Our limb workshop fits about 150 people a year who have lost a leg below the knee. Many go back to standing or outdoor work, so the leg sees rain, mud, sweat and long days. They come to us for refits as the limb changes, and we do that at the bench with hand tools.

We need a passive, modular below-knee leg prosthesis, first for the left side. Each socket is shaped to one wearer's scanned limb. It must press evenly and give way over the shin and the head of the fibula. The wearer puts the leg on standing, without looking, and must know that it has locked. One finger takes it off. Limbs swell and shrink during the day, and the lock has to allow for that. Sweat must find a way out, and the lock must be easy to clean.

Our stock modules join by the trade's pyramid coupling: dome radius 25 mm, boss 17 mm wide with 14° flanks, M8 set screws. New modules must fit it.

| Target | Value |
|---|---|
| Volume | 150 a year |
| Wearer | 80 kg; 1,230 N at the peak of a step |
| Proof load | 2,065 N on forefoot or heel |
| Standard | ISO 10328 |
| Mass without liner and foot shell | aim 1.4 kg, limit 1.8 kg |
| Bare foot, to fit its shell | 245 x 75 mm at most |
| Floor to the seat of the limb's end | 270 mm at most |
| Alignment from neutral | 6° each way, at foot and at socket |
| Cross slope the foot follows | 10° |
| Pull the lock holds | 500 N |
| Force to release | 30 N at most |
| Liner thread | M10 |
| Shoe heel | 10 mm |
| Climate | -10 to 45 °C, wet |
| Cost, parts and labour | €2,500 |

**Design reasoning**

**What a step does to the leg**

1. **Load cases.** The ball of the foot lies 113 mm in front of the ankle. A step therefore puts 1,230 N x 0.113 m = 139 N m into the ankle, and the proof load 233 N m. Heel loads act only 29 mm behind it, so the forefoot sizes the ankle and the heel load sizes the heel spring. At -10 °C and in sweat, every soft part must stay soft and every hollow that sweat reaches must drain.

2. **A short stack.** From the floor up come foot, adapter, lock and socket. A tube with a clamped receiver at each end needs 23 mm of hollow and about 30 mm of grip per end, or 106 mm. One adapter with both receivers does it in 75 mm. The funnel under the limb then stands 243 mm above the floor; with the tube it would be 274 mm, over the limit. The bare leg leans back 6°. A 10 mm heel takes up about 4° of that and the two couplings 1° each.

**A foot that springs and follows the ground**

3. **Metal leaves.** Carbon laminate would be lighter and more flexible. But each foot size needs moulds and autoclave runs, which 150 feet a year, spread over several sizes, don't repay within €2,500. 7075-T6 is milled from stock without moulds.

4. **The keel is a C.** Its back is about 15.9 mm thick and 43 mm wide net. Under the proof load it sees 2,065 N x 152 mm / 1,812 mm³ = 173 MPa as a straight beam. The tight inner curve adds a quarter or more, and yield is 503 MPa. Fatigue sets the thickness: with a back of 14.3 mm and a top arm of 14 mm, I estimate 110 MPa reversed in level steps, inside the alloy's band of 100 to 130. The arm is 15.5 mm thick, which makes it 110 x (14 / 15.5)² = 90 MPa, and the back gains a little more.

5. **Two halves all the way.** A full-width foot would ride on one edge on a cross slope. A 2 mm split parts the keel from the toes round the C and runs out into the bolt's hole, so no slot ends where metal bends. One sole plate would tie the halves together again, so there are two. Each is bonded by 2.5 mm of 50 Shore A urethane, which thickens into the fork and ends in a cove against peeling. Nylon caps bind the toes.

6. **The heel.** Each plate is about 8.4 mm thick at its crest and 2.8 mm at the end. Half the proof load gives 1,032 N x 58 mm / 307 mm³ = 195 MPa. One plate alone would see about 390 MPa and still not yield. In fatigue, a level step swings each plate from 0 to 116 MPa, which counts as about 65 MPa reversed, below the alloy's band. One plate alone on a cross slope would count as about 145 MPa, above it. Its real share has to be worked out, and the plates thickened if it is too much.

**Couplings that hold their setting**

7. **Pyramids in hardened 420 stainless.** The boss's neck is 12.6 mm square. If the upper one took the whole moment, a step would give 148,000 / 333 = 444 MPa before the screws' preload, which leaves 7075 no room. Grade 5 titanium would save mass but costs more per bar; stainless serves the cost aim. An M12 bolt, a 17 mm pilot and a dowel fix the lower one to the keel.

8. **Adapter in 7075-T6.** Its waist is 40 mm outside with a 1.5 mm wall: 146,000 N mm / 1,683 mm³ = 87 MPa in a step. The set screws' preload loads its ends more; the stress there and in the bosses, preload included, is still to be worked out. The cavity lets the boss tilt 7°. Past 5° the screw that sinks must be 20 mm long, not 16; the rear ones are so from the start.

**Staying on, and coming off**

9. **A ratchet pin.** A cross-bolt through one hole in a pin fits one limb volume only. A toothed pin catches every 3.5 mm, in five clicks that the wearer hears. A sprung shuttle overlaps each tooth by 1.45 mm; 500 N on about 10 mm² of catch is 50 MPa. The spring makes about 4.9 N/mm, so pressing it from 10.5 mm free to 6.2 mm takes 21 N plus friction. The button ends 1 mm inside the housing's rims, which guard it.

10. **The housing carries the upper pyramid directly.** The trade's 36 mm screw square puts screws 25.5 mm from the axis, outside the 19 mm radius of the housing's waist. Four M6 screws on a 29 mm circle pass inside it. Air and sweat leave past the pin into a cross-shaped well, which runs out at front and rear through the 3.5 mm gap above the adapter.

**A socket for one limb**

11. **Soft shell, windowed frame.** A single hard socket would press on shin and fibula. Here a 1.5 mm LDPE shell, flexible in frost, sits in a PA12 frame with three windows. Hand-laid carbon would be thinner, but costs hours per wearer. Sintering builds the frame from the scan and thickens it round the windows at no extra work.

12. **A metal cup in the neck.** Nylon creeps under screws. A 7075 anchor takes most of the 40 kN clamp (12 N m per screw) metal to metal and squeezes the frame's neck by only 0.1 mm. Its 57 mm flange passes the moment to where the frame is wide.

**Making**

- Keel, sole plates: milled from block, painted. The keel's split comes last, so that it stays stiff for the other cuts.
- Pyramids: turned, milled, hardened.
- Adapter, anchor: turned and milled.
- Lock housing: milled from block, anodised black.
- Shuttle, pin: turned, milled where needed, hardened at catch and teeth.
- Pin guide: turned, hexagon broached.
- Button: turned from nylon rod.
- Spring: coiled from stainless wire.
- Frame, toe caps: sintered PA12. The frame stands upright, so the pull round its girth runs along its layers.
- Inner socket: thick sheet drawn over a foam form of the limb, milled to an even wall on it.
- Bought: urethane; M12 bolt, washer and dowel; M8 set screws and M6 screws in titanium for the sweat; M3 keeper.

There are no cables or hoses.

**Assembly and service**

1. Pour the urethane between keel and plates with a PTFE blade in the split; bond the toe caps.
2. Dowel and bolt the foot pyramid on, at 60 N m, through the open C. Lay steel on aluminium in jointing compound.
3. Bed the anchor in the frame with epoxy; stack pyramid, housing and frame; tighten the M6 screws from inside.
4. Drop in the inner socket and screw the pin guide down over its floor with an 8 mm key.
5. Put in spring, shuttle and button from outside, then the keeper screw. They come out the same way for cleaning.
6. Join foot, adapter and socket; screw the pin into the liner and try the lock; align on the wearer; tighten the set screws to 15 N m.

**Check against the brief**

- ISO 10328: missed until the frame's wall is thicker, as said below. Step and proof loads: to be tested before anyone wears it.
- Mass: limit to be tested on the scale, estimate 1.64 kg; the 1.4 kg aim is missed, the price of metal leaves. The thicker frame asked for below adds to it, and only 0.16 kg is left to the limit. Question to the workshop: is that mass acceptable, or may the leg cost more than €2,500, for carbon leaves and titanium pyramids?
- Foot: met, 222 x 67 mm over the toe caps.
- Floor to limb seat: met, 243 mm at the funnel's front rim.
- Alignment: met, but with nothing to spare one way: 7° at each coupling, of which the heel height takes 1°, with the longer screw past 5°.
- Cross slope of 10°: to be tested; the keel's thickness, which fatigue asks for, makes it give less.
- Lock pull and release force: to be tested.
- Even pressure, relief over shin and fibula, putting on without looking: to be tried with each wearer, and the socket's shape corrected where it presses.
- Pyramid (dome radius 25 mm, boss 17 mm, flanks 14°, M8 screws), M10 liner, 10 mm heel (4° + 2 x 1° = the 6° lean): met.
- Climate: to be tested.
- Cost: not costed; material, machine hours, sintering, bought parts and labour have to be added up before release. Milled leaves, stainless pyramids and the sintered frame serve it.
- Volume of 150 a year: to be tested in the shop; no piece needs a hard mould.

Weak spots, of which I accept only the third for now:
- The frame works inside the band of its fatigue strength, not below it. Before release its wall round the windows must get thicker, until it works below that band. How thick has to be worked out from the stress at each window's rim in a step; the model that follows still has the thinner wall. The keel lies below its band on level ground, but only by estimate. A crack in either would drop the wearer, so the cyclic test of ISO 10328 must prove both.
- Repeated steps on one half of the forefoot would shorten its life. Work on a 10° cross slope brings such steps, and the stiffer the keel, the more of the load one half takes, up to all of it, or 2 x 90 = 180 MPa. With more than 100 / 180 = 56% of the load, that half is back inside the band, so its share on the slope has to be worked out. If no thickness both bears its share and follows the slope, the leaves must be carbon. A heel plate that takes the whole load there is above the band too, at about 145 MPa, so its share has to be worked out likewise.
- The foot hardly twists about the upright, and its heel is firm.
- The nylon neck's clamp will slacken with time. Anchor and epoxy must then bear every step without its grip; their stress in that state has to be worked out, and the cyclic test run with the neck slack.

design.py (build123d, millimetres) builds the pieces and their assembly, and ends with product, the parts list, where each made piece names the folder of its shop programs. Its other words: bodies: what moves as one, the first standing still; joins: how the copies of a body hold; joints: a tree, each at 0 in the pose drawn; after: joints that move first; holds_by: the pair that keeps a setting, or hand, or load; lifts_off: kept on by its weight, or free to be pulled out; stops: copies that meet at the end of a range; springs: their two ends; order: each copy with the way it comes from, and how far; show: about six seconds of the product at work; comes_out: pulls right out; flexes: a piece that bends as the hinge; bends: pressed aside as the other moves; in_place: wound, tied or threaded where it sits; limbs: a latch, tab or flap that bends as part of its piece; carries: the load of its use; yearly: how many are made in a year; spec: the ratings, loads, sizes and flows of such a product; turn: leaves its place by turning; aside: pushed off its place meanwhile. Part 1 of 2:

FILE: design.py
"""Passive modular below-knee prosthesis, left: windowed socket, ratchet pin lock, double adapter and split spring foot."""

import math
from bisect import bisect
from itertools import accumulate

from build123d import *


# ---- Stance. The leg's frame starts at the adapter's lower face; its z runs up the leg.
ANKLE_HEIGHT = 107
LEAN = 6  # the bare foot leans back until a shoe lifts its heel
LEG = Location((0, 0, ANKLE_HEIGHT), (0, LEAN, 0))

# ---- Standard prosthetic pyramid, measured from the centre of its dome
DOME_R = 25
DOME_SUNK = 14.5  # the centre lies this far outside the receiver's face
BOSS_FOOT, BOSS_TOP, BOSS_ROOT = 21.5, 34, 3.2
BOSS_W = 17
BOSS_D, BOSS_CHAMFER, BOSS_BLEND = 21, 2.5, 2  # turned blank, which rounds the corners
FLANK = 14
TILT = 7

# ---- Double adapter: a standard pyramid receiver at each end
ADAPTER_L = 75
END_D, COLLAR_D, WAIST_D = 43, 50, 40
CONE_H, COLLAR_H, SHOULDER_H = 14, 16.5, 19.5
WAIST_FILLET, COLLAR_BLEND = 3, 1.5
COLLAR_AF = 45
CAVITY_W, CAVITY_R = 25, 4.2  # its walls stop the boss at full tilt
CAVITY_H, HOLLOW_H, HOLLOW_D = 18, 23, 37
SET_D, SET_PITCH, SET_KEY = 8, 1.25, 4
SET_L, SET_L_REAR = 16, 20  # past 5 degrees of tilt, the screw that sinks is changed for a long one
SET_SINK, SET_MOUTH = 9.5, 17  # countersink at the skin, and how far out from the flank it lies
SET_H = 14.5  # where a screw meets its flank, from the receiver's face
SET_R = BOSS_W / 2 - (BOSS_TOP - DOME_SUNK - SET_H) * math.tan(math.radians(FLANK))
SET_SIDES = {"rear": 0, "inner": 90, "front": 180, "outer": 270}

# ---- Foot pyramid and its bolt
ARM_TOP, ARM_T = -6.5, 15.5
BASE_D, BASE_T, BASE_EDGE = 50, 3.5, 1.5
BASE_Z = DOME_SUNK + ARM_TOP
PILOT_D, PILOT_L, PILOT_PLAY, PILOT_ROOM = 17, 8.5, 0.15, 9
BOLT_D, BOLT_PITCH, BOLT_L, BOLT_AF, BOLT_HEAD = 12, 1.75, 20, 18, 7.5
BOLT_HOLE, BOLT_DEPTH = 13, 14.7
WASHER_D, WASHER_T = 24, 2.5
DOWEL_D, DOWEL_L, DOWEL_X, DOWEL_SUNK, DOWEL_HOLE = 4, 12, -16, 6, 4.1  # bonded in pyramid and keel
HOLLOWING, HOLLOWING_W, HOLLOWING_ARC = [(17, 5.5), (14.2, 9)], 8, 290  # grooves (radius, depth) under the dome lighten it

# ---- Foot, from the side: corners (x, z, radius), toe first
# the keel, which every step bends both ways, swings by about 90 MPa (Goodman), and either heel alone bears the proof load
TOE_X, HEEL_X, SEAM_X, SEAM_Z = -168, 52, -120, 5.4
TOE_RISE, TOE_TAPER, TOE_T = 3.5, 1.5, 4.3
BALL_X, BALL_R = -113, 50
ARCH_X, ARCH_Z, ARCH_R, ARCH_SLOPE = -72, 10.4, 200, 11.3
BOND_T, BOND_END, BOND_COVE = 2.5, -17, 6  # the bond thickens into the fork, where it cushions the heel, and ends in a cove, so that its edge doesn't peel
NOSE_R = 26
KEEL_BACK, KEEL_BACK_R = (51, 44), (29, 26)  # outside of the C: lower and upper corner
KEEL_THROAT, KEEL_THROAT_R = (33.8, 29.3), (19, 16)  # inside of the C
INSTEP = [(-74, 17.7, ARCH_R), (-40, 30, 120), (KEEL_THROAT[0], 49.3, KEEL_THROAT_R[0])]
CREST_X, CREST_R, HEEL_LOW_X = -29, 65, 29
HEEL_TOP = [(HEEL_LOW_X, 4, 70), (HEEL_X, 3.5, 0)]
SOLE_UNDER = [(-70, 5.4, ARCH_R), (-27, 8.1, 75), (HEEL_LOW_X, -0.25, 75), (HEEL_X, 0.7, 0)]

# ---- Foot, from above: corners of one side (x, y, radius)
FOOT_W, KEEL_W, HEEL_W = 64, 45, 52
TOE_PLAN = [(TOE_X, 10.5, 12), (-141, FOOT_W / 2, 55)]
MIDFOOT = (-80, FOOT_W / 2, 300)
KEEL_PLAN = [MIDFOOT, (20, KEEL_W / 2, 100)]
SOLE_PLAN = [MIDFOOT, (-17, HEEL_W / 2, 100), (HEEL_X, HEEL_W / 2, 12)]
SPLIT_W, TOE_GAP, TOE_GAP_X = 2, 6, -104  # the split parts sole and bond from end to end
CAP_SKIN, CAP_SIDE, CAP_GLUE, CAP_TIP_ROOM, CAP_EDGE, CAP_SEAM = 0.9, 1.5, 0.15, 0.4, 1.8, 0.5

# ---- Lock housing, in the leg's frame
HOUSING_Z, HOUSING_H, HOUSING_D, HOUSING_EDGE = 78.5, 32, 50, 1.5
HOUSING_TOP = HOUSING_Z + HOUSING_H
LOCK_Z = HOUSING_Z + HOUSING_H / 2
LUG_X, LUG_W, LUG_R, LUG_STEP = 30, 24, 3.5, 2.5
FRAME_NECK = 54
NECK_D, GROOVE_R = 38, 10
SPIGOT_D, SPIGOT_L, SPIGOT_PLAY, SPIGOT_ROOM = 41, 3.3, 0.15, 3  # the pyramid seats on its end, under the screws
SCREW_CIRCLE, SCREW_D, SCREW_PITCH, SCREW_L, SCREW_HOLE = 29, 6, 1, 40, 6.6  # the trade's 36 square would not pass the waist
SCREW_SPOTS = [(SCREW_CIRCLE / 2 * math.cos(math.radians(a)), SCREW_CIRCLE / 2 * math.sin(math.radians(a))) for a in (45, 135, 225, 315)]
SCREW_GRIP, SCREW_DEPTH = 6, 7.5  # engaged and tapped in the pyramid
SCREW_HEAD, SCREW_KEY, SCREW_SEAT_D = 10, 5, 10.6
SCREW_SEAT_Z = HOUSING_Z + SPIGOT_ROOM - SCREW_GRIP + SCREW_L
# A cross between the screws gives room to the pin's tip. Its floor is level with the adapter's face and runs out at the front and the rear,
# so that air, sweat and wash water leave at every tilt and nothing stands round the pin
WELL_SPAN, WELL_W, WELL_DEPTH = 38, 10, HOUSING_Z + SPIGOT_ROOM - ADAPTER_L
POCKET_D, POCKET_R = 10, 12.7  # pockets between the screws lighten it
POCKETS = [(POCKET_R, 0, 11), (0, POCKET_R, 7.5), (0, -POCKET_R, 8.5)]  # from above: x, y, depth
UNDER_POCKETS = [(POCKET_R, 0, 12), (0, POCKET_R, 7.5), (-POCKET_R, 0, 29), (0, -POCKET_R, 8.5)]
LUG_ROOM, LUG_ROOM_DEPTH = [(17, 17.5, 4.2), (28, 11, 4.2)], 27  # the lug is hollow from below: corners of one side

# ---- Ratchet lock
PIN_D, PIN_ROOT = 7.8, 4.8
TOOTH_PITCH, TOOTH_NECK, TOOTH_LAND, TEETH, CLICKS = 3.5, 1.1, 0.5, 8, 5
PIN_TIP_D, PIN_TIP_L, PIN_TIP_R = 4, 4, 1.5
PIN_COLLAR, PIN_COLLAR_T, PIN_AF = 16, 3, 14
PIN_THREAD, PIN_PITCH, PIN_THREAD_L, PIN_RELIEF = 10, 1.5, 13, (7.8, 3)  # M10, the standard liner thread
PIN_TRAVEL = 60
SHUTTLE_BORE, SHUTTLE_D, SHUTTLE_Y = 12, 11.92, (-8.5, 12)
WEB_Z, FLAT_END, FLAT_ROOT = (0.4, 3), 8.5, 0.5
CATCH_D, CATCH_Y, CATCH_LAND, CATCH_ANGLE, CATCH_PLAY = 8.5, 1.8, 0.5, 82, 0.6
STROKE = CATCH_Y  # pressed home, the catch lies in line with the pin
BORE_END, BORE_RELIEF = -11, (11.7, 1)
SPRING_D, SPRING_WIRE, SPRING_COILS, SPRING_FREE = 6.5, 0.8, 4, 10.5
SPRING_SEAT_D, SPRING_Y, SPRING_PEG = 7, (-16.5, SHUTTLE_Y[0]), (4.6, 2.5)
STUD_D, STUD_PITCH, STUD_L, STUD_RELIEF = 5, 0.8, 7, (3.8, 1.6)
BUTTON_D, BUTTON_L, BUTTON_EDGE, BUTTON_DEPTH = 14, 12, 1.5, 8.3  # it ends below the rims of the waist, which guard it
BUTTON_STEM, BUTTON_HEAD_L, BUTTON_ROOM, BUTTON_ROOM_Y = 11.6, 5, 15, 16.5
KEEPER_D, KEEPER_PITCH, KEEPER_L, KEEPER_HEAD, KEEPER_KEY = 3, 0.5, 12, 5.5, 2.5
KEEPER_X, KEEPER_Y, KEEPER_SLOT = 3.5, 4.2, 3.2  # its tip stands in a slot of the shuttle
KEEPER_SEAT_D, KEEPER_HOLE, KEEPER_TAPPED = 6, 3.4, 13

# ---- Anchor and pin guide
ANCHOR_D, ANCHOR_FLANGE, ANCHOR_LEDGE, ANCHOR_RIM = 44, 57, 132, 139
LEDGE_ROOT, LEDGE_EDGE, LEDGE_RISE = 2.5, 3, 1
DISH_D, DISH_RIM_D, DISH_Z = 29, 50.5, 124
KEY_D, KEY_CIRCLE, KEY_L, KEY_EDGE, KEY_ROOT = 23, 51, 12, 3.3, 3  # four scallops, into which the frame reaches; it stays clear of their roots
ANCHOR_PLAY, ANCHOR_LIFT = 0.2, 0.4  # round it and under its ledge: a bed of epoxy takes up the frame's scatter
# The bed under the ledge cures first, on a stepped plate that leaves the frame's neck this much proud of the anchor. The block screws close the gap,
# and so clamp the neck between ledge and housing with 5 kN; the rest of their 40 kN goes metal to metal, where nothing creeps.
# The epoxy round the anchor cures under that clamp. It fills and seals, and the joint bears a step without its grip
NECK_SQUEEZE = 0.1
ANCHOR_Z = HOUSING_TOP + NECK_SQUEEZE
REGISTER_D, REGISTER_L, REGISTER_PLAY, REGISTER_ROOM = 18, 2, 0.1, 2.3
GUIDE_TUBE, GUIDE_HOLE, GUIDE_GAP = 12, 12.5, 0.4
GUIDE_THREAD, GUIDE_PITCH, GUIDE_THREAD_L, GUIDE_RELIEF = 14, 1, 11, (12.6, 2)
GUIDE_HUB, GUIDE_HUB_ROOM, GUIDE_HUB_Z = 16, 16.4, 120
GUIDE_CLAMP, GUIDE_FLANGE, GUIDE_RIM = 24, 39, 135
FUNNEL_D, FUNNEL_SLOPE, THROAT_D, THROAT_R, THROAT_L = 38, 35, 10.6, 4, 11  # steeper than the pin's angle of friction, and without a step
PIN_HOLE, GUIDE_KEY = 8.1, 8.05  # the pin's way is also a hexagon socket, for an 8 mm key on an extension

# ---- Socket, in the leg's frame: rows (z, front x, rear x, half width, how much narrower in front, shift to the inner side, hollow beside the shin)
FRAME_ROWS = [
    (HOUSING_TOP, -FRAME_NECK / 2, FRAME_NECK / 2, FRAME_NECK / 2), (119, -27.3, 28, 28.2), (125, -28.5, 31.6, 30.6), (131, -31.9, 35.8, 34, 0, 0, -0.02),
    (140, -36.3, 42.2, 38.4, 0, 0, -0.03), (149, -40.6, 46.7, 41.4, 0.03, 0, 0.04), (161, -43.3, 50.2, 43.6, 0.11, 0, 0.08), (178, -43.5, 53.9, 46, 0.12, 0.3, 0.06),
    (200, -43.3, 54.7, 47.4, 0.11, 0.5, 0.06), (230, -43.5, 55.2, 49, 0.13, 0.7, 0.04), (260, -44.3, 55.8, 51.2, 0.13, 0.9, 0.03), (276, -44.8, 56.6, 53, 0.14, 0.5, 0.04),
    (295, -45.9, 59.3, 55.7, 0.16, -0.8, 0.03), (315, -48.2, 65, 58, 0.15, -1.3, 0.02), (325, -49.2, 70.2, 59, 0.13, -1, 0.03), (333, -50.2, 75.6, 59.7, 0.11, -0.5, 0.05),
    (345, -51, 82, 60.2, 0.09, 0.3, 0.07), (372, -52, 85.5, 60.3, 0.05, 2, 0.08), (387, -54.6, 87, 60.6, 0.05, 2, 0.06), (420, -60, 90, 61, 0.05, 2)]
# The wall swells round the side window and at the ends of the front ones, so that a step strains the nylon by 1% at most
# Each swell: height, its middle in degrees from the rear and in z, its reach in degrees and in z, and how full it is
SWELLS = [(6.7, 297, 276, 38, 64, 2), (5, 295, 322, 26, 19, 1), (6, 255, 233, 37, 23, 1), (3.2, 180, 256, 40, 15, 1), (3, 180, 139, 38, 17, 1)]
INNER_WALL, INNER_PLAY, INNER_HOLE = 1.5, 0.4, 16.5
GUIDE_UNDER = DISH_Z + INNER_WALL
# A total-contact socket for a gel liner and a pin: it bears all over, and most on the hollows beside the shin, so it has no tendon bar
# It widens all the way up, so that it leaves its tool and slides into the frame
# It leaves the frame 2.7 thick at the least, 6 to 11 at the base and up to 18 beside the side window, where nylon needs more than laminate
INNER_ROWS = [
    (DISH_Z, -13, 13, 13), (125.5, -15.1, 15.1, 15.1), (130, -18.4, 18.4, 18.4), (135, -22, 22, 22), (140, -25.6, 25.6, 25.6), (144, -28.6, 31, 29.8, 0, 0, 0.12),
    (149, -32, 38.5, 35, 0.02, 0, 0.37), (161, -36.5, 46.5, 41.4, 0.02, 0, 0.66), (178, -38.5, 50.6, 44.6, 0.03, 0, 0.67),
    (200, -39.5, 51.4, 45.5, 0.08, 0, 0.35), (230, -40.3, 51.9, 46.9, 0.11, 0, 0.12), (260, -41.2, 52.4, 48.8, 0.14, 0, 0.06),
    (276, -41.7, 53.2, 49.6, 0.15, 0.3, 0.05), (295, -42.5, 55.9, 50.8, 0.16, 0.8, 0.06), (315, -44, 61.4, 52.2, 0.15, 1.4, 0.08),
    (325, -44.5, 66.3, 53.3, 0.13, 1.8, 0.08), (333, -45, 71.7, 54.1, 0.11, 2, 0.08), (345, -45.6, 78.8, 55.3, 0.08, 2, 0.07),
    (372, -46.7, 82.6, 56.2, 0.07, 2), (387, -48.5, 84.1, 56.8, 0.05, 2), (420, -53.6, 87.1, 57.6, 0.04, 2)]
FRAME_BRIM = [(-70, 385, 0), (-48, 385, 20), (-22, 402, 50), (9, 406.5, 45), (35, 394.5, 32), (68, 335, 10), (100, 335, 0)]
INNER_BRIM = [(-70, 393, 0), (-45, 393, 25), (-16, 406, 50), (12, 409.5, 45), (39, 396, 32), (74, 342, 12), (100, 342, 0)]
SIDE_WINDOW = [(9, 327), (24, 324), (36, 314), (41, 297), (40, 275), (35, 252), (27, 238), (15, 233), (3, 237), (-7, 251), (-12, 273), (-14, 295), (-12, 312), (-3, 323)]
UPPER_WINDOW = [(0, 364), (18, 363), (35, 359), (41.5, 348), (41.5, 333), (36, 321), (26, 310), (20, 295), (16, 276), (11, 262), (0, 257)]
LOWER_WINDOW = [(0, 225), (13, 221), (22, 208), (27, 188), (27, 170), (23, 157), (13, 152), (0, 152)]
WINDOW_EDGE = 1
RINGS, RING_POINTS, RING_BUNCH = 48, 32, 1.2  # the rings lie closer at the closed end

THROUGH = 200
LEAD_IN = 0.5
RUN_OUT = 1.6  # pitches of plain hole under a blind thread
BOTTOM = (Align.CENTER, Align.CENTER, Align.MIN)
TOP = (Align.CENTER, Align.CENTER, Align.MAX)


def tan(degrees):
    return math.tan(math.radians(degrees))


def tap_drill(d, pitch):
    return math.ceil(round(10 * (d - pitch), 6)) / 10


def dome_r(z):
    """Radius of the dome at z above its centre."""
    return math.sqrt(DOME_R**2 - z**2)


def spot(place):
    return [round(v, 4) for v in place.position]


def way(place):
    return [round(v, 6) for v in Plane(place).z_dir]


def outline(corners):
    """A flat face through corners (x, y) or (x, y, radius)."""
    with BuildSketch() as sketch:
        with BuildLine():
            FilletPolyline([c[:2] for c in corners], radius=[c[2] if len(c) > 2 else 0 for c in corners], close=True)
        make_face()
    return sketch.sketch


def turned(corners):
    """The half section (r, z) of a round piece, ready to revolve about Z."""
    return Plane.XZ * outline(corners)


def both_sides(half):
    """A whole outline from the corners of one side."""
    return [*half, *[(x, -y, *rest) for x, y, *rest in reversed(half) if y]]


def blind_thread(d, pitch, depth):
    """A tapped hole from z = 0 up, with the drilled run-out beyond it."""
    with BuildPart() as hole:
        Cylinder(d / 2, depth, align=BOTTOM)
        Cylinder(tap_drill(d, pitch) / 2, depth + RUN_OUT * pitch, align=BOTTOM)
    return hole.part


def lead_in(d):
    """The chamfer at the mouth of a bore that runs down from z = 0."""
    with BuildPart() as cone:
        Cone(d / 2, d / 2 + LEAD_IN, LEAD_IN, align=TOP)
    return cone.part


# ---------------------------------------------------------------- foot
def toe_z(x, face):
    """Height of the toe's top (1), bond line (0) or underside (-1)."""
    along, out = math.radians(TOE_RISE), face * TOE_T
    return SEAM_Z + out * math.cos(along) + (SEAM_X + out * math.sin(along) - x) * tan(TOE_RISE - face * TOE_TAPER)


def toe_line(face):
    return [(TOE_X, toe_z(TOE_X, face), 0), (BALL_X, toe_z(BALL_X, face), BALL_R)]


def arch_z(x, face=1):
    """Height of the bond's top (1), middle (0) or underside (-1) behind the arch; the keel's underside runs on from its top."""
    return ARCH_Z + (x - ARCH_X) * tan(ARCH_SLOPE) + face * BOND_T / 2 / math.cos(math.radians(ARCH_SLOPE))


def arm_z(x, level):
    """Height of a face of the top arm."""
    return ANKLE_HEIGHT + level / math.cos(math.radians(LEAN)) - x * tan(LEAN)


def bond_slopes():
    """Rise in degrees of the toe, the ball and the arch."""
    return -TOE_RISE, math.degrees(math.atan2(ARCH_Z - toe_z(BALL_X, 0), ARCH_X - BALL_X)), ARCH_SLOPE


def bond_line(face):
    """Corners of the bond's top (1) or underside (-1), from the toe to the arch."""
    out, slopes = face * BOND_T / 2, [math.radians(slope) for slope in bond_slopes()]
    corners = [(TOE_X, toe_z(TOE_X, 0) + out / math.cos(slopes[0]), 0)]
    for (x, z, radius), before, after in zip((toe_line(0)[1], (ARCH_X, ARCH_Z, ARCH_R)), slopes, slopes[1:]):
        mean, reach = (before + after) / 2, out / math.cos((after - before) / 2)
        corners.append((x - reach * math.sin(mean), z + reach * math.cos(mean), radius - out))
    return corners


def keel_profile():
    nose = [(LEG * Pos(-NOSE_R, 0, level)).position for level in (ARM_TOP, ARM_TOP - ARM_T)]
    return [
        *bond_line(1),
        (KEEL_BACK[0], arch_z(KEEL_BACK[0]), KEEL_BACK_R[0]), (KEEL_BACK[1], arm_z(KEEL_BACK[1], ARM_TOP), KEEL_BACK_R[1]),
        *[(p.X, p.Z, 0) for p in nose],
        (KEEL_THROAT[1], arm_z(KEEL_THROAT[1], ARM_TOP - ARM_T), KEEL_THROAT_R[1]), *reversed(INSTEP), *reversed(toe_line(1))]


def sole_profile():
    return [*toe_line(-1), *SOLE_UNDER, *reversed(HEEL_TOP), (CREST_X, arch_z(CREST_X, -1), CREST_R), *reversed(bond_line(-1))]


def toe_gap():
    """The split opens between the toes, to let the caps in."""
    return both_sides([(TOE_X - 5, TOE_GAP / 2), (SEAM_X + 1, TOE_GAP / 2), (TOE_GAP_X, SPLIT_W / 2)])


def arm_outline():
    """The top arm from above: parallel sides and a round nose."""
    with BuildSketch() as sketch:
        Circle(NOSE_R)
        Rectangle(FOOT_W, FOOT_W, align=(Align.MIN, Align.CENTER))
        Rectangle(THROUGH, KEEL_W, mode=Mode.INTERSECT)
    return sketch.sketch


def keel_outline():
    """The keel from above, without its split."""
    return outline(both_sides([*TOE_PLAN, *KEEL_PLAN, (HEEL_X, KEEL_W / 2)]))


def make_keel():
    """Main spring."""
    arm = Plane(LEG * Pos(0, 0, ARM_TOP))
    with BuildPart() as keel:
        extrude(Plane.XZ * outline(keel_profile()), amount=FOOT_W, both=True)
        extrude(keel_outline(), amount=THROUGH, both=True, mode=Mode.INTERSECT)
        with BuildSketch(arm.offset(1)):  # round nose of the top arm
            Rectangle(2 * FOOT_W, 2 * FOOT_W)
            add(arm_outline(), mode=Mode.SUBTRACT)
        extrude(amount=-ARM_T - 2, mode=Mode.SUBTRACT)
        with BuildSketch(Plane(LEG * Rot(90, 0, 0))):  # split, from the toes round the C and out into the bolt's hole
            Rectangle(3 * THROUGH, 3 * THROUGH)
            with Locations((0, ARM_TOP - ARM_T / 2)):
                Rectangle(2 * NOSE_R, 2 * ARM_T, align=(Align.MAX, Align.CENTER), mode=Mode.SUBTRACT)
        extrude(amount=SPLIT_W / 2, both=True, mode=Mode.SUBTRACT)
        extrude(outline(toe_gap()), amount=INSTEP[0][1], both=True, mode=Mode.SUBTRACT)
        with BuildSketch(arm):  # bolt and dowel holes
            Circle(BOLT_HOLE / 2)
            with Locations((DOWEL_X, 0)):
                Circle(DOWEL_HOLE / 2)
        extrude(amount=-ARM_T - 1, mode=Mode.SUBTRACT)
        with Locations(arm):
            Cylinder((PILOT_D + PILOT_PLAY) / 2, PILOT_ROOM, align=TOP, mode=Mode.SUBTRACT)
            add(lead_in(PILOT_D + PILOT_PLAY), mode=Mode.SUBTRACT)
    return keel.part


def sole_outline():
    """Both sole plates from above, without their split."""
    with BuildSketch() as sketch:
        add(outline(both_sides([*TOE_PLAN, *SOLE_PLAN])))
        add(outline(toe_gap()), mode=Mode.SUBTRACT)
    return sketch.sketch


def plate_outline(side):
    """The inner (1) or outer (-1) sole plate from above."""
    with BuildSketch() as sketch:
        add(sole_outline())
        with Locations((0, side * (SPLIT_W + FOOT_W) / 2)):
            Rectangle(2 * THROUGH, FOOT_W, mode=Mode.INTERSECT)
    return sketch.sketch


def make_outer_sole_plate():
    """Half of the sole and heel spring."""
    with BuildPart() as plate:
        extrude(Plane.XZ * outline(sole_profile()), amount=FOOT_W, both=True)
        extrude(plate_outline(-1), amount=THROUGH, both=True, mode=Mode.INTERSECT)
    return plate.part


def make_inner_sole_plate():
    with BuildPart() as plate:
        mirror(make_outer_sole_plate(), about=Plane.XZ)
    return plate.part


def bond_profile():
    """What lies between the leaves, from the toes into the fork."""
    centre = BOND_END + BOND_COVE
    heel_z = arch_z(CREST_X, -1) + (HEEL_TOP[0][1] - arch_z(CREST_X, -1)) * (centre - CREST_X) / (HEEL_LOW_X - CREST_X)
    fork = [(CREST_X, arch_z(CREST_X, -1), CREST_R), (centre, heel_z, 0), (centre, arch_z(centre), 0)]
    with BuildSketch() as sketch:
        add(outline([*bond_line(-1), *fork, *reversed(bond_line(1))]))
        with Locations((centre, (heel_z + arch_z(centre)) / 2)):
            Circle(BOND_COVE, mode=Mode.SUBTRACT)
    return sketch.sketch


def make_outer_bond_layer():
    """Urethane, poured on the primed keel and cured under a sole plate in a jig, with a rod for the cove.
    A PTFE blade stands in the split meanwhile, so that nothing ties the halves of the foot together."""
    with BuildPart() as layer:
        extrude(Plane.XZ * bond_profile(), amount=FOOT_W, both=True)
        for plan in (plate_outline(-1), keel_outline()):
            extrude(plan, amount=THROUGH, both=True, mode=Mode.INTERSECT)
    return layer.part


def make_inner_bond_layer():
    with BuildPart() as layer:
        mirror(make_outer_bond_layer(), about=Plane.XZ)
    return layer.part


def toe_block(grow, skin):
    """One toe, from the seam forward, grown by `grow` round its edge and `skin` on its faces."""
    length = SEAM_X - TOE_X + CAP_TIP_ROOM
    plan = [(-length, -1), *[(x - SEAM_X - CAP_TIP_ROOM, y, r) for x, y, r in TOE_PLAN], (10, FOOT_W / 2), (10, -1)]
    with BuildPart() as toe:
        with BuildSketch():
            add(outline(plan))
            with Locations((0, TOE_GAP / 2)):
                Rectangle(THROUGH, FOOT_W, align=(Align.CENTER, Align.MIN), mode=Mode.INTERSECT)
            offset(amount=grow)
        extrude(amount=2 * TOE_T, both=True)
        thick = TOE_T + skin
        extrude(Plane.XZ * outline(both_sides([(-2 * length, thick - 2 * length * tan(TOE_TAPER)), (0, thick)])), amount=FOOT_W, both=True, mode=Mode.INTERSECT)
    return toe.part


def make_toe_cap():
    """Binds keel and sole at one toe; turned over, it fits the other."""
    with BuildPart() as cap:
        add(toe_block(CAP_GLUE + CAP_SIDE, CAP_GLUE + CAP_SKIN))
        rims = [e for face in (cap.faces().sort_by(Axis.Z)[0], cap.faces().sort_by(Axis.Z)[-1]) for e in face.edges() if e.center().X < -1]
        fillet(rims, CAP_EDGE)
        chamfer(cap.faces().sort_by(Axis.X)[-1].edges(), CAP_SEAM)  # it feathers out toward the leaves
        add(toe_block(CAP_GLUE, CAP_GLUE), mode=Mode.SUBTRACT)
    return cap.part


# ---------------------------------------------------------------- pyramids and adapter
def boss_blank():
    """Corners (r, z, radius) of the turned boss, from its top to the edge of the dome."""
    r = BOSS_D / 2
    return [(r - BOSS_CHAMFER, BOSS_TOP, 0), (r, BOSS_TOP - BOSS_CHAMFER, 0), (r, BOSS_FOOT, BOSS_BLEND), (dome_r(BOSS_FOOT), BOSS_FOOT, 0)]


def flank_corners():
    """Corners (x, z, radius) of one undercut flank, from beyond the boss's top round its root and out over the dome."""
    return [*[(BOSS_W / 2 + (z - BOSS_TOP) * tan(FLANK), z, radius) for z, radius in ((BOSS_TOP + 1, 0), (BOSS_FOOT, BOSS_ROOT))], (BOSS_D, BOSS_FOOT, 0)]


def pyramid_head(base_z):
    """Dome and four-sided boss, from base_z up."""
    with BuildPart() as head:
        with BuildSketch(Plane.XZ):
            with BuildLine():
                boss = [(dome_r(base_z), base_z, 0), (0, base_z, 0), (0, BOSS_TOP, 0), *boss_blank()]
                FilletPolyline([c[:2] for c in boss], radius=[c[2] for c in boss[1:-1]])
                RadiusArc(boss[-1][:2], boss[0][:2], DOME_R)
            make_face()
        revolve(axis=Axis.Z)
        for turn in SET_SIDES.values():
            extrude(Rot(0, 0, turn) * turned([*flank_corners(), (BOSS_D, BOSS_TOP + 1)]), amount=BOSS_D, both=True, mode=Mode.SUBTRACT)
    return head.part


def make_foot_pyramid():
    """Hardened stainless."""
    top, tip = BASE_Z + BASE_T, BASE_Z - PILOT_L
    with BuildPart() as pyramid:
        add(pyramid_head(top))
        base = [(0, tip), (PILOT_D / 2 - LEAD_IN, tip), (PILOT_D / 2, tip + LEAD_IN), (PILOT_D / 2, BASE_Z), (BASE_D / 2, BASE_Z), (BASE_D / 2, top, BASE_EDGE), (0, top)]
        revolve(turned(base), Axis.Z)
        Box(THROUGH, KEEL_W, THROUGH, mode=Mode.INTERSECT)  # flats, flush with the keel
        with Locations((0, 0, tip)):
            add(blind_thread(BOLT_D, BOLT_PITCH, BOLT_DEPTH), mode=Mode.SUBTRACT)
        with Locations((DOWEL_X, 0, BASE_Z)):
            Cylinder(DOWEL_HOLE / 2, DOWEL_SUNK + 0.5, align=BOTTOM, mode=Mode.SUBTRACT)
        for r, depth in HOLLOWING:  # round-bottomed, and stopping short of the dowel
            ball = BASE_Z + depth - HOLLOWING_W / 2
            with BuildSketch(Plane.XZ.rotated((0, 0, -HOLLOWING_ARC / 2))):
                with Locations((r, (tip + ball) / 2)):
                    SlotCenterToCenter(ball - tip, HOLLOWING_W, rotation=90)
            revolve(axis=Axis.Z, revolution_arc=HOLLOWING_ARC, mode=Mode.SUBTRACT)
            with Locations((0, 0, ball)), PolarLocations(r, 2, -HOLLOWING_ARC / 2, 2 * HOLLOWING_ARC):
                Sphere(HOLLOWING_W / 2, mode=Mode.SUBTRACT)
                Cylinder(HOLLOWING_W / 2, depth, align=TOP, mode=Mode.SUBTRACT)
    return pyramid.part


SOCKET_BASE_Z = ADAPTER_L + DOME_SUNK - HOUSING_Z - SPIGOT_ROOM + SPIGOT_L


def well_outline():
    with BuildSketch() as well:
        SlotOverall(WELL_SPAN, WELL_W, rotation=90)
        Rectangle(2 * DOME_R, WELL_W)
    return well.sketch


def make_socket_pyramid():
    """Hardened stainless."""
    back = SOCKET_BASE_Z - SPIGOT_L
    with BuildPart() as pyramid:
        add(pyramid_head(SOCKET_BASE_Z))
        revolve(turned([(0, back), (SPIGOT_D / 2 - LEAD_IN, back), (SPIGOT_D / 2, back + LEAD_IN), (SPIGOT_D / 2, SOCKET_BASE_Z), (0, SOCKET_BASE_Z)]), Axis.Z)
        extrude(Plane.XY.offset(back) * well_outline(), amount=WELL_DEPTH, dir=(0, 0, 1), mode=Mode.SUBTRACT)
        with Locations(Plane.XY.offset(back)), Locations(*SCREW_SPOTS):
            add(blind_thread(SCREW_D, SCREW_PITCH, SCREW_DEPTH), mode=Mode.SUBTRACT)
    return pyramid.part


def screw_seat(end, side):
    """Where a set screw's tip meets its flank, in the leg's frame; z points out along the screw. end: 0 below, 1 above."""
    sign = -1 if end else 1
    return Rot(0, 0, SET_SIDES[side]) * Pos(SET_R, 0, end * ADAPTER_L + sign * SET_H) * Rot(0, 90 + sign * FLANK, 0)


def screw_mouths():
    return [screw_seat(end, side) * Pos(0, 0, SET_MOUTH) for end in (0, 1) for side in SET_SIDES]


def adapter_outside():
    """Corners (r, z, radius) of the lower half's skin."""
    return [(END_D / 2, 0, 0), (COLLAR_D / 2, CONE_H, COLLAR_BLEND), (COLLAR_D / 2, COLLAR_H, COLLAR_BLEND), (WAIST_D / 2, SHOULDER_H, WAIST_FILLET)]


def cavity_outline():
    with BuildSketch() as cavity:
        RectangleRounded(CAVITY_W, CAVITY_W, CAVITY_R)
    return cavity.sketch


def make_double_adapter():
    """Anodised 7075-T6 with full corners."""
    half = [(0, CAVITY_H, 0), (CAVITY_W / 2, CAVITY_H, 0), (HOLLOW_D / 2, HOLLOW_H, 0)]
    flip = lambda corners: [(r, ADAPTER_L - z, radius) for r, z, radius in reversed(corners)]
    with BuildPart() as adapter:
        skin = [(0, 0, 0), *adapter_outside()]
        revolve(turned(skin + flip(skin)), Axis.Z)
        revolve(turned(half + flip(half)), Axis.Z, mode=Mode.SUBTRACT)
        Box(COLLAR_AF, COLLAR_AF, THROUGH, rotation=(0, 0, 45), mode=Mode.INTERSECT)
        with Locations((0, 0, -DOME_SUNK), (0, 0, ADAPTER_L + DOME_SUNK)):  # seats for the domes
            Sphere(DOME_R, mode=Mode.SUBTRACT)
        extrude(cavity_outline(), amount=ADAPTER_L, dir=(0, 0, 1), mode=Mode.SUBTRACT)
        with Locations(*screw_mouths()):
            CounterSinkHole(SET_D / 2, SET_SINK / 2, depth=SET_MOUTH, counter_sink_angle=90)
    return adapter.part


# ---------------------------------------------------------------- lock
def housing_outline():
    """Round in front, with straight sides that run to the square lug."""
    r = HOUSING_D / 2
    touch = math.atan2(LUG_W / 2, LUG_X) + math.acos(r / math.hypot(LUG_X, LUG_W / 2))
    side = (r * math.cos(touch), r * math.sin(touch))
    with BuildSketch() as sketch:
        with BuildLine():
            FilletPolyline(both_sides([side, (LUG_X, LUG_W / 2)]), radius=LUG_R)
            ThreePointArc(side, (-r, 0), (side[0], -side[1]))
        make_face()
    return sketch.sketch


GROOVE_PATH_R = NECK_D / 2 + GROOVE_R
GUIDE_END = LOCK_Z + WEB_Z[1] + GUIDE_GAP


def make_lock_housing():
    with BuildPart() as housing:
        extrude(Plane.XY.offset(HOUSING_Z) * housing_outline(), amount=HOUSING_H, dir=(0, 0, 1))
        chamfer(housing.edges().group_by(Axis.Z)[0], HOUSING_EDGE)
        with BuildSketch(Plane.XY.offset(HOUSING_TOP)):  # the lug stops short of the frame's neck
            Circle(2 * LUG_X)
            Circle(FRAME_NECK / 2, mode=Mode.SUBTRACT)
        extrude(amount=-LUG_STEP, mode=Mode.SUBTRACT)
        with BuildLine(Plane.XY.offset(LOCK_Z)) as path:  # the waist runs round the front and out through the sides
            Line((LUG_X, -GROOVE_PATH_R), (0, -GROOVE_PATH_R))
            ThreePointArc((0, -GROOVE_PATH_R), (-GROOVE_PATH_R, 0), (0, GROOVE_PATH_R))
            Line((0, GROOVE_PATH_R), (LUG_X, GROOVE_PATH_R))
        with BuildSketch(Plane((LUG_X, -GROOVE_PATH_R, LOCK_Z), x_dir=(0, -1, 0), z_dir=(-1, 0, 0))):
            Circle(GROOVE_R)
        sweep(path=path.line, mode=Mode.SUBTRACT)
        with Locations(Plane.XY.offset(HOUSING_Z)):  # seat of the pyramid, pin way and screw holes
            Cylinder((SPIGOT_D + SPIGOT_PLAY) / 2, SPIGOT_ROOM, align=BOTTOM, mode=Mode.SUBTRACT)
            Cylinder(GUIDE_HOLE / 2, HOUSING_H, align=BOTTOM, mode=Mode.SUBTRACT)
            with Locations(*SCREW_SPOTS):
                Cylinder(SCREW_HOLE / 2, HOUSING_H, align=BOTTOM, mode=Mode.SUBTRACT)
        add(Plane((0, 0, HOUSING_Z), z_dir=(0, 0, -1)) * lead_in(SPIGOT_D + SPIGOT_PLAY), mode=Mode.SUBTRACT)
        with Locations((0, 0, HOUSING_TOP)):  # register for the anchor
            Cylinder((REGISTER_D + REGISTER_PLAY) / 2, REGISTER_ROOM, align=TOP, mode=Mode.SUBTRACT)
            add(lead_in(REGISTER_D + REGISTER_PLAY), mode=Mode.SUBTRACT)
        for x, y, depth in POCKETS:  # anchor and frame cover them
            with Locations((x, y, HOUSING_TOP)):
                Cylinder(POCKET_D / 2, depth, align=TOP, mode=Mode.SUBTRACT)
        for x, y, depth in UNDER_POCKETS:  # they drain into the pyramid's well
            with Locations((x, y, HOUSING_Z)):
                Cylinder(POCKET_D / 2, depth, align=BOTTOM, mode=Mode.SUBTRACT)
        extrude(Plane.XY.offset(HOUSING_Z) * outline(both_sides(LUG_ROOM)), amount=LUG_ROOM_DEPTH, dir=(0, 0, 1), mode=Mode.SUBTRACT)
        with Locations(Plane((0, 0, LOCK_Z), z_dir=(0, 1, 0))):  # room for the button, shuttle bore and spring seat
            for d, start in ((BUTTON_ROOM, BUTTON_ROOM_Y), (SHUTTLE_BORE, BORE_END), (BORE_RELIEF[0], BORE_END - BORE_RELIEF[1]), (SPRING_SEAT_D, SPRING_Y[0])):
                with Locations((0, 0, start)):
                    Cylinder(d / 2, 2 * HOUSING_D, align=BOTTOM, mode=Mode.SUBTRACT)
        with Locations(Plane((0, BUTTON_ROOM_Y, LOCK_Z), z_dir=(0, 1, 0))):
            add(lead_in(SHUTTLE_BORE), mode=Mode.SUBTRACT)
        with Locations(Plane((0, KEEPER_Y, LOCK_Z), z_dir=(1, 0, 0))):  # for the keeper screw
            for d, start in ((KEEPER_SEAT_D, KEEPER_X + KEEPER_L), (KEEPER_HOLE, KEEPER_TAPPED), (KEEPER_D, 0)):
                with Locations((0, 0, start)):
                    Cylinder(d / 2, LUG_X, align=BOTTOM, mode=Mode.SUBTRACT)
    return housing.part


def stud_corners(shoulder, d, length, relief):
    """A male thread above a shoulder, with its run-out groove and end chamfer."""
    lead = (d - relief[0]) / 2
    return [(relief[0] / 2, shoulder), (relief[0] / 2, shoulder + relief[1]), (d / 2, shoulder + relief[1]), (d / 2, shoulder + length - lead), (d / 2 - lead, shoulder + length), (0, shoulder + length)]


CATCH_R = CATCH_D / 2 - CATCH_Y  # of the catch's edge, from the pin's axis
CATCH_MOUTH = 2 * (CATCH_R + (WEB_Z[1] - WEB_Z[0] - CATCH_LAND) * tan(CATCH_ANGLE / 2))
KEEPER_SLOT_Y = (KEEPER_Y + (KEEPER_SLOT - KEEPER_D) / 2, KEEPER_Y + STROKE - (KEEPER_SLOT - KEEPER_D) / 2)  # centres of its ends


def shuttle_corners():
    """Corners (r, y) from the spring's peg to the shoulder for the button."""
    r, (near, far), (peg, peg_l) = SHUTTLE_D / 2, SHUTTLE_Y, SPRING_PEG
    return [(peg / 2 - LEAD_IN, near - peg_l), (peg / 2, near - peg_l + LEAD_IN), (peg / 2, near), (r - LEAD_IN, near), (r, near + LEAD_IN), (r, far)]


def make_lock_shuttle():
    """The pawl of the lock. It lies along Y; the pin passes along Z. Its flat slides in under the pin guide, one way up only"""
    body = shuttle_corners()
    with BuildPart() as shuttle:
        revolve(outline([(0, body[0][1]), *body, *stud_corners(SHUTTLE_Y[1], STUD_D, STUD_L, STUD_RELIEF)]), Axis.Y)
        with BuildSketch(Plane.YZ):  # flat
            with Locations((FLAT_END, WEB_Z[1])):
                RectangleRounded(HOUSING_D, SHUTTLE_BORE, FLAT_ROOT, align=(Align.MAX, Align.MIN))
        extrude(amount=SHUTTLE_BORE, both=True, mode=Mode.SUBTRACT)
        with BuildSketch(Plane.XY.offset(WEB_Z[0])):  # room for the teeth under the catch
            with Locations((0, CATCH_Y / 2)):
                SlotCenterToCenter(CATCH_Y, CATCH_D, rotation=90)
        extrude(amount=-SHUTTLE_BORE, mode=Mode.SUBTRACT)
        with Locations((0, CATCH_Y, WEB_Z[1])):
            Cylinder(CATCH_D / 2, SHUTTLE_BORE, mode=Mode.SUBTRACT)
        with Locations((0, 0, WEB_Z[1])):  # ramp, on which the teeth push it aside
            Cone(CATCH_R, CATCH_MOUTH / 2, WEB_Z[1] - WEB_Z[0] - CATCH_LAND, align=TOP, mode=Mode.SUBTRACT)
        with BuildSketch(Plane.YZ.offset(KEEPER_X - 1)):  # slot for the keeper screw, which ends the stroke both ways
            with Locations((sum(KEEPER_SLOT_Y) / 2, 0)):
                SlotCenterToCenter(KEEPER_SLOT_Y[1] - KEEPER_SLOT_Y[0], KEEPER_SLOT)
        extrude(amount=SHUTTLE_BORE, mode=Mode.SUBTRACT)
    return shuttle.part


def make_lock_spring():
    with BuildPart() as spring:
        with BuildSketch():
            Circle(SPRING_D / 2)
            Circle(SPRING_D / 2 - SPRING_WIRE, mode=Mode.SUBTRACT)
        extrude(amount=SPRING_Y[1] - SPRING_Y[0])
    return spring.part


def make_release_button():
    """On the inner side of the leg, sunk in the housing's waist"""
    head = BUTTON_L - BUTTON_HEAD_L
    with BuildPart() as button:
        revolve(turned([(0, 0), (BUTTON_STEM / 2, 0), (BUTTON_STEM / 2, head), (BUTTON_D / 2, head), (BUTTON_D / 2, BUTTON_L, BUTTON_EDGE), (0, BUTTON_L)]), Axis.Z)
        add(blind_thread(STUD_D, STUD_PITCH, BUTTON_DEPTH), mode=Mode.SUBTRACT)
    return button.part


def funnel_z(d):
    return GUIDE_RIM - (FUNNEL_D - d) / 2 * tan(FUNNEL_SLOPE)


GUIDE_SEAT_Z = funnel_z(PIN_AF)  # the collar's bevel rests in the funnel
CATCH_Z = LOCK_Z + WEB_Z[0] - CATCH_PLAY - GUIDE_SEAT_Z  # the tooth that is caught, from the pin's collar
TOOTH_Z = [CATCH_Z + (k + 1 - CLICKS) * TOOTH_PITCH for k in range(TEETH)]
PIN_TIP_Z = TOOTH_Z[0] - TOOTH_LAND - PIN_TIP_L


def pin_collar():
    """Corners (r, z) from the stem out to the collar's rim."""
    return [(PIN_D / 2, 0), (PIN_AF / 2, 0), (PIN_COLLAR / 2, funnel_z(PIN_COLLAR) - GUIDE_SEAT_Z)]


def make_lock_pin():
    """Screws into the wearer's liner; its origin is under the collar"""
    crest, root = PIN_D / 2, PIN_ROOT / 2
    teeth = [p for z in TOOTH_Z for p in ((crest, z - TOOTH_LAND), (crest, z), (root, z), (root, z + TOOTH_NECK))]
    with BuildPart() as pin:
        revolve(turned([(0, PIN_TIP_Z), (PIN_TIP_D / 2, PIN_TIP_Z, PIN_TIP_R), *teeth, (crest, TOOTH_Z[-1] + TOOTH_PITCH - TOOTH_LAND), *pin_collar(),
                        (PIN_COLLAR / 2, PIN_COLLAR_T), *stud_corners(PIN_COLLAR_T, PIN_THREAD, PIN_THREAD_L, PIN_RELIEF)]), Axis.Z)
        Box(PIN_AF, THROUGH, THROUGH, mode=Mode.INTERSECT)  # spanner flats
    return pin.part


def guide_outside():
    """Corners (r, z) from the tube's end up to the flange's rim."""
    start, relief = GUIDE_HUB_Z - GUIDE_THREAD_L, GUIDE_HUB_Z - GUIDE_RELIEF[1]
    return [(GUIDE_TUBE / 2 - 0.3, GUIDE_END), (GUIDE_TUBE / 2, GUIDE_END + 0.3), (GUIDE_TUBE / 2, start),
            (GUIDE_THREAD / 2, start + (GUIDE_THREAD - GUIDE_TUBE) / 2), (GUIDE_THREAD / 2, relief), (GUIDE_RELIEF[0] / 2, relief), (GUIDE_RELIEF[0] / 2, GUIDE_HUB_Z),
            (GUIDE_HUB / 2 - 0.3, GUIDE_HUB_Z), (GUIDE_HUB / 2, GUIDE_HUB_Z + 0.3), (GUIDE_HUB / 2, GUIDE_UNDER), (GUIDE_CLAMP / 2, GUIDE_UNDER),
            (GUIDE_FLANGE / 2, GUIDE_RIM - 0.5), (GUIDE_FLANGE / 2, GUIDE_RIM)]


def guide_funnel():
    """Corners (r, z, radius) from the flange's rim down to the pin's way."""
    return [(FUNNEL_D / 2, GUIDE_RIM, 0), (THROAT_D / 2, funnel_z(THROAT_D), THROAT_R), (PIN_HOLE / 2, funnel_z(THROAT_D) - THROAT_L, 0)]


def make_pin_guide():
    """Funnel for the pin. Its hub seats in the anchor, and its flange holds the inner socket down"""
    with BuildPart() as guide:
        revolve(turned([(PIN_HOLE / 2, GUIDE_END), *guide_outside(), *guide_funnel()]), Axis.Z)
        with BuildSketch(Plane.XY.offset(GUIDE_END)):
            RegularPolygon(GUIDE_KEY / 2, 6, major_radius=False)
        extrude(amount=GUIDE_RIM - GUIDE_END, mode=Mode.SUBTRACT)
    return guide.part


def anchor_outside(grow=0.0, sink=0.0):
    """Corners (r, z, radius) of the ledge and the flange."""
    r, flange, ledge = ANCHOR_D / 2 + grow, ANCHOR_FLANGE / 2 + grow, ANCHOR_LEDGE - sink
    return [(r, ledge, LEDGE_ROOT - grow), (flange, ledge + LEDGE_RISE, LEDGE_EDGE + grow), (flange, ANCHOR_RIM, 0)]


def anchor_posts(grow=0.0):
    """The body from below: a post round each screw, and scallops between them."""
    with BuildSketch() as posts:
        Circle(ANCHOR_D / 2 + grow)
        with PolarLocations(KEY_CIRCLE / 2, 4):
            Circle(KEY_D / 2 - grow, mode=Mode.SUBTRACT)
        fillet([v for v in posts.vertices() if abs(v.X * v.Y) > 1], KEY_EDGE + grow)
    return posts.sketch


def make_socket_anchor():
    """Cup in the frame's neck, which leads the leg's moment up to where the frame is wide"""
    with BuildPart() as anchor:
        revolve(turned([(0, ANCHOR_Z), (ANCHOR_D / 2, ANCHOR_Z), *anchor_outside(), (DISH_RIM_D / 2, ANCHOR_RIM), (DISH_D / 2, DISH_Z), (0, DISH_Z)]), Axis.Z)
        with BuildPart(mode=Mode.SUBTRACT) as waste:  # the scallops end in a round root
            with BuildSketch(Plane.XY.offset(ANCHOR_Z)):
                Circle(ANCHOR_FLANGE)
                add(anchor_posts(), mode=Mode.SUBTRACT)
            extrude(amount=KEY_L)
            fillet(waste.faces().sort_by(Axis.Z)[-1].inner_wires()[0].edges(), KEY_ROOT)
        with Locations((0, 0, ANCHOR_Z)):
            Cylinder(REGISTER_D / 2, REGISTER_L, align=TOP)
        chamfer(anchor.edges().sort_by(Axis.Z)[0], LEAD_IN)
        with Locations(Plane.XY.offset(ANCHOR_RIM)):
            CounterBoreHole(GUIDE_THREAD / 2, GUIDE_HUB_ROOM / 2, ANCHOR_RIM - GUIDE_HUB_Z)
            with Locations(*SCREW_SPOTS):
                CounterBoreHole(SCREW_HOLE / 2, SCREW_SEAT_D / 2, ANCHOR_RIM - SCREW_SEAT_Z)
    return anchor.part


# ---------------------------------------------------------------- socket
def full_rows(rows):
    """What a row leaves out is 0."""
    return [(*row, 0, 0, 0)[:7] for row in rows]

def smooth(rows):
    """Rows as a function of the distance up the wall, on curves that never overshoot them; and that distance in all."""
    steps = [math.hypot(b[0] - a[0], b[3] - a[3]) for a, b in zip(rows, rows[1:])]
    rates = [[(v - u) / h for u, v in zip(a, b)] for a, b, h in zip(rows, rows[1:], steps)]
    slopes = [rates[0], *([2 * p * q / (p + q) if p * q > 0 else 0 for p, q in zip(a, b)] for a, b in zip(rates, rates[1:])), rates[-1]]
    runs = [0, *accumulate(steps)]

    def row(s):
        k = min(max(bisect(runs, s) - 1, 0), len(steps) - 1)
        t, h = (s - runs[k]) / steps[k], steps[k]
        return [(1 + 2 * t) * (1 - t) ** 2 * a + t * (1 - t) ** 2 * h * p + t * t * (3 - 2 * t) * b + t * t * (t - 1) * h * q
                for a, b, p, q in zip(rows[k], rows[k + 1], slopes[k], slopes[k + 1])]
    return row, runs[-1]


def swell_height(degrees, z, height, at_degrees, at_z, reach_degrees, reach_z, fullness):
    far = math.hypot(((degrees - at_degrees + 180) % 360 - 180) / reach_degrees, (z - at_z) / reach_z)
    return height * math.exp(-far ** (2 * fullness))


def limb(rows, grow=0.0, swells=()):
    """A smooth solid through the rows, egg-shaped in section, and `grow` thicker all round."""
    row, length = smooth(full_rows(rows))

    def point(s, turn):
        (z, front, rear, half, egg, shift, hollow), cos, sin = row(s), math.cos(turn), math.sin(turn)
        return Vector((front + rear + (rear - front) * cos) / 2, sin * (half + shift * sin) * (1 + egg * cos - hollow * ((1 - cos) / 2) ** 3), z)

    rings = []
    for i in range(RINGS):
        s, points = length * (i / (RINGS - 1)) ** RING_BUNCH, []
        for turn in (2 * math.pi * k / RING_POINTS for k in range(RING_POINTS)):
            out = (point(s, turn + 0.01) - point(s, turn - 0.01)).cross(point(s + 0.1, turn) - point(s - 0.1, turn)).normalized()
            points.append(point(s, turn) + out * (grow + sum(swell_height(math.degrees(turn), row(s)[0], *swell) for swell in swells)))
        if i in (0, RINGS - 1):  # flat ends
            points = [Vector(p.X, p.Y, row(s)[0] - grow) for p in points]
        rings.append(Wire([Edge.make_spline(points, periodic=True, parameters=list(range(RING_POINTS + 1)))]))
    return Solid.make_loft(rings)


def above(brim):
    """All that is trimmed off above a brim line."""
    return Plane.XZ * outline([*brim, (brim[-1][0], 450), (brim[0][0], 450)])


def window(points):
    with BuildSketch() as sketch:
        with BuildLine():
            Spline(points, periodic=True)
        make_face()
    return sketch.sketch


def make_inner_socket():
    """Its brim is buffed round by hand, and drawn square"""
    with BuildPart() as socket:
        add(limb(INNER_ROWS))
        add(limb(INNER_ROWS, -INNER_WALL), mode=Mode.SUBTRACT)
        extrude(above(INNER_BRIM), amount=THROUGH, both=True, mode=Mode.SUBTRACT)
        with Locations((0, 0, DISH_Z)):  # for the pin guide's hub
            Cylinder(INNER_HOLE / 2, 4 * INNER_WALL, mode=Mode.SUBTRACT)
    return socket.part


def make_socket_frame():
    """Load-bearing frame."""
    mirrored = lambda half: [*half, *[(-y, z) for y, z in reversed(half[1:-1])]]
    with BuildPart() as frame:
        add(limb(FRAME_ROWS, swells=SWELLS))
        add(limb(INNER_ROWS, INNER_PLAY), mode=Mode.SUBTRACT)
        extrude(above(FRAME_BRIM), amount=THROUGH, both=True, mode=Mode.SUBTRACT)
        extrude(Plane.XZ * window(SIDE_WINDOW), amount=THROUGH, dir=(0, -1, 0), mode=Mode.SUBTRACT)  # over the head of the fibula
        for half in (UPPER_WINDOW, LOWER_WINDOW):  # over the crest and the end of the tibia
            extrude(Plane.YZ * window(mirrored(half)), amount=THROUGH, dir=(-1, 0, 0), mode=Mode.SUBTRACT)
        for rim in frame.faces().sort_by(SortBy.AREA)[-1].inner_wires():
            fillet(rim.edges(), WINDOW_EDGE)
        skin = frame.faces().sort_by(SortBy.AREA)[-1]
        fillet([edge for edge in skin.outer_wire().edges() if edge.bounding_box().min.Z > ANCHOR_RIM], WINDOW_EDGE)  # the brim is rounded likewise
        with BuildPart(mode=Mode.SUBTRACT):  # seat of the anchor, with four keys
            *seat, (flange, _, _) = anchor_outside(ANCHOR_PLAY, ANCHOR_LIFT)
            keys = ANCHOR_Z + KEY_L - KEY_ROOT
            revolve(turned([(0, keys), (seat[0][0], keys), *seat, (flange, LOWER_WINDOW[-1][1]), (0, LOWER_WINDOW[-1][1])]), Axis.Z)
            extrude(Plane.XY.offset(HOUSING_TOP) * anchor_posts(ANCHOR_PLAY), amount=KEY_L, dir=(0, 0, 1))
    return frame.part


# ---------------------------------------------------------------- bought parts
def hex_socket(z, key, depth):
    with BuildSketch(Plane.XY.offset(z - depth)) as sketch:
        RegularPolygon(key / 2, 6, major_radius=False)
    return sketch.sketch


def make_set_screw(length):
    r, depth = SET_D / 2, 0.39 * length
    with BuildPart() as screw:
        revolve(turned([(0, -length), (r - 0.6, -length), (r, 0.6 - length), (r, -0.6), (r - 0.6, 0), (0, 0)]), Axis.Z)
        extrude(hex_socket(0, SET_KEY, depth), amount=depth, mode=Mode.SUBTRACT)
    return screw.part


def make_cap_screw(d, length, head, key):
    r, edge, depth = d / 2, d / 10, 0.55 * d
    with BuildPart() as screw:
        revolve(turned([(0, -length), (r - edge, -length), (r, edge - length), (r, 0), (head / 2, 0), (head / 2, d - edge), (head / 2 - edge, d), (0, d)]), Axis.Z)
        extrude(hex_socket(d, key, depth), amount=depth, mode=Mode.SUBTRACT)
    return screw.part


def make_foot_bolt():
    r, flat = BOLT_D / 2, BOLT_AF / 2
    with BuildPart() as bolt:
        with BuildSketch():
            RegularPolygon(flat, 6, major_radius=False)
        extrude(amount=BOLT_HEAD)
        revolve(turned([(0, 0), (flat, 0), (flat + 1.4, 1.1), (flat + 1.4, BOLT_HEAD - 1.1), (flat, BOLT_HEAD), (0, BOLT_HEAD)]), Axis.Z, mode=Mode.INTERSECT)
        revolve(turned([(0, -BOLT_L), (r - 0.6, -BOLT_L), (r, 0.6 - BOLT_L), (r, 0), (0, 0)]), Axis.Z)
    return bolt.part


def make_foot_washer():
    with BuildPart() as washer:
        Cylinder(WASHER_D / 2, WASHER_T, align=BOTTOM)
        Hole(BOLT_HOLE / 2)
    return washer.part


def make_dowel():
    with BuildPart() as dowel:
        Cylinder(DOWEL_D / 2, DOWEL_L, align=BOTTOM)
        chamfer(dowel.edges().filter_by(GeomType.CIRCLE), 0.4)
    return dowel.part


# ---------------------------------------------------------------- places
LOWER_DOME = LEG * Pos(0, 0, -DOME_SUNK)
UPPER_DOME = LEG * Pos(0, 0, ADAPTER_L + DOME_SUNK)
UNDER_ARM = LEG * Pos(0, 0, ARM_TOP - ARM_T) * Rot(180, 0, 0)
TOE = Location((SEAM_X, 0, SEAM_Z), (0, TOE_RISE, 0))
LOCK = LEG * Pos(0, 0, LOCK_Z)
ACROSS = LOCK * Rot(-90, 0, 0)  # z along the shuttle, toward the button
KEEPER = LOCK * Pos(KEEPER_X + KEEPER_L, KEEPER_Y, 0) * Rot(0, 90, 0)
PIN = LEG * Pos(0, 0, GUIDE_SEAT_Z)
SHORT_SEATS = [(end, side) for end in (0, 1) for side in SET_SIDES if side != "rear"]
LONG_SEATS = [(0, "rear"), (1, "rear")]

if __name__ == "__main__":
    toe_cap, block_screw = make_toe_cap(), make_cap_screw(SCREW_D, SCREW_L, SCREW_HEAD, SCREW_KEY)
    set_screw, long_set_screw = make_set_screw(SET_L), make_set_screw(SET_L_REAR)
    assembly = Compound(children=[
        Location() * make_outer_sole_plate(),  # Outer sole plate-1
        Location() * make_inner_sole_plate(),  # Inner sole plate-1
        Location() * make_outer_bond_layer(),  # Outer bond layer-1
        Location() * make_inner_bond_layer(),  # Inner bond layer-1
        Location() * make_keel(),  # Keel-1
        *[TOE * Rot(turn, 0, 0) * toe_cap for turn in (0, 180)],  # Toe cap
        LOWER_DOME * make_foot_pyramid(),  # Foot pyramid-1
        LEG * Pos(DOWEL_X, 0, ARM_TOP + DOWEL_SUNK - DOWEL_L) * make_dowel(),  # Dowel-1
        UNDER_ARM * make_foot_washer(),  # Foot washer-1
        UNDER_ARM * Pos(0, 0, WASHER_T) * Rot(0, 0, 10) * make_foot_bolt(),  # Foot bolt with thread lock-1
        LEG * make_double_adapter(),  # Double adapter-1
        *[LEG * screw_seat(*seat) * Pos(0, 0, SET_L) * set_screw for seat in SHORT_SEATS],  # Set screw with thread lock
        *[LEG * screw_seat(*seat) * Pos(0, 0, SET_L_REAR) * long_set_screw for seat in LONG_SEATS],  # Long set screw with thread lock
        UPPER_DOME * Rot(180, 0, 0) * make_socket_pyramid(),  # Socket pyramid-1
        LEG * make_lock_housing(),  # Lock housing-1
        ACROSS * Pos(0, 0, SPRING_Y[0]) * make_lock_spring(),  # Lock spring-1
        LOCK * make_lock_shuttle(),  # Lock shuttle-1
        ACROSS * Pos(0, 0, SHUTTLE_Y[1]) * make_release_button(),  # Release button-1
        KEEPER * make_cap_screw(KEEPER_D, KEEPER_L, KEEPER_HEAD, KEEPER_KEY),  # Keeper screw with thread lock-1
        LEG * make_socket_frame(),  # Socket frame-1
        LEG * make_socket_anchor(),  # Socket anchor-1
        *[LEG * Pos(x, y, SCREW_SEAT_Z) * block_screw for x, y in SCREW_SPOTS],  # Block screw with thread lock
        LEG * make_inner_socket(),  # Inner socket-1
        LEG * make_pin_guide(),  # Pin guide-1
        PIN * make_lock_pin(),  # Lock pin-1
    ])


def thread(male, d, pitch, start, end, axis=2):
    ends = [[at if k == axis else 0 for k in range(3)] for at in (start, end)]
    return {"male": male, "d": d, "pitch": pitch, "from": ends[0], "to": ends[1]}


def made(folder, material, finish, *threads):
    return {"folder": folder, "material": material, "finish": finish, **({"threads": list(threads)} if threads else {})}


UP, DOWN = way(LEG), way(UNDER_ARM)
SET_SCREWS = {
    **{seat: f"Set screw with thread lock-{k + 1}" for k, seat in enumerate(SHORT_SEATS)},
    **{seat: f"Long set screw with thread lock-{k + 1}" for k, seat in enumerate(LONG_SEATS)}}
SET_JOINTS = {(end, side): f"{('lower', 'upper')[end]} {side} screw" for end, side in SET_SCREWS}
BACKED_OFF, SCREWED_OUT = 4 * 360, 13 * 360
BLOCK_SCREWS = [f"Block screw with thread lock-{k + 1}" for k in range(len(SCREW_SPOTS))]
BOLT = "Foot bolt with thread lock-1"
PLATES = {"outer": "Outer sole plate-1", "inner": "Inner sole plate-1"}
BONDS = {"outer": "Outer bond layer-1", "inner": "Inner bond layer-1"}
PLATE_Y = {"outer": -HEEL_W / 4, "inner": HEEL_W / 4}
KEEPER_SCREW = "Keeper screw with thread lock-1"
TITANIUM = {"material": "titanium grade 5", "finish": "#b4b2ad titanium"}  # the screws in the way of the limb's sweat are those sold for wet use

TOE_GIVE, HEEL_GIVE, ROLL, TWIST = 25.4, 12.7, 10, 5
PLATE_GIVE = 5  # the share of the heel plate behind its root; keel and bond give the rest
KEEL_PIVOT = [2, 0, 90]  # the keel bends all along
HEEL_ROOT = (-42, 11)  # the heel bends all along, and squeezes the tail of its bond
PROOF_LOAD = 2065  # on the forefoot or on the heel


def bend(give, lever):
    return round(math.degrees(math.asin(give / lever)), 1)


TOE_UP, TOE_DOWN = bend(TOE_GIVE, KEEL_PIVOT[0] - TOE_X), bend(HEEL_GIVE - PLATE_GIVE, HEEL_X - KEEL_PIVOT[0])
HEEL_UP = bend(PLATE_GIVE, HEEL_X - HEEL_ROOT[0])


def set_screws(end, angle=BACKED_OFF):
    return {SET_JOINTS[end, side]: angle for side in SET_SIDES}


product = {
    "name": "Passive modular below-knee leg prosthesis",
    "yearly": 150,  # one limb workshop; each socket is shaped to its wearer
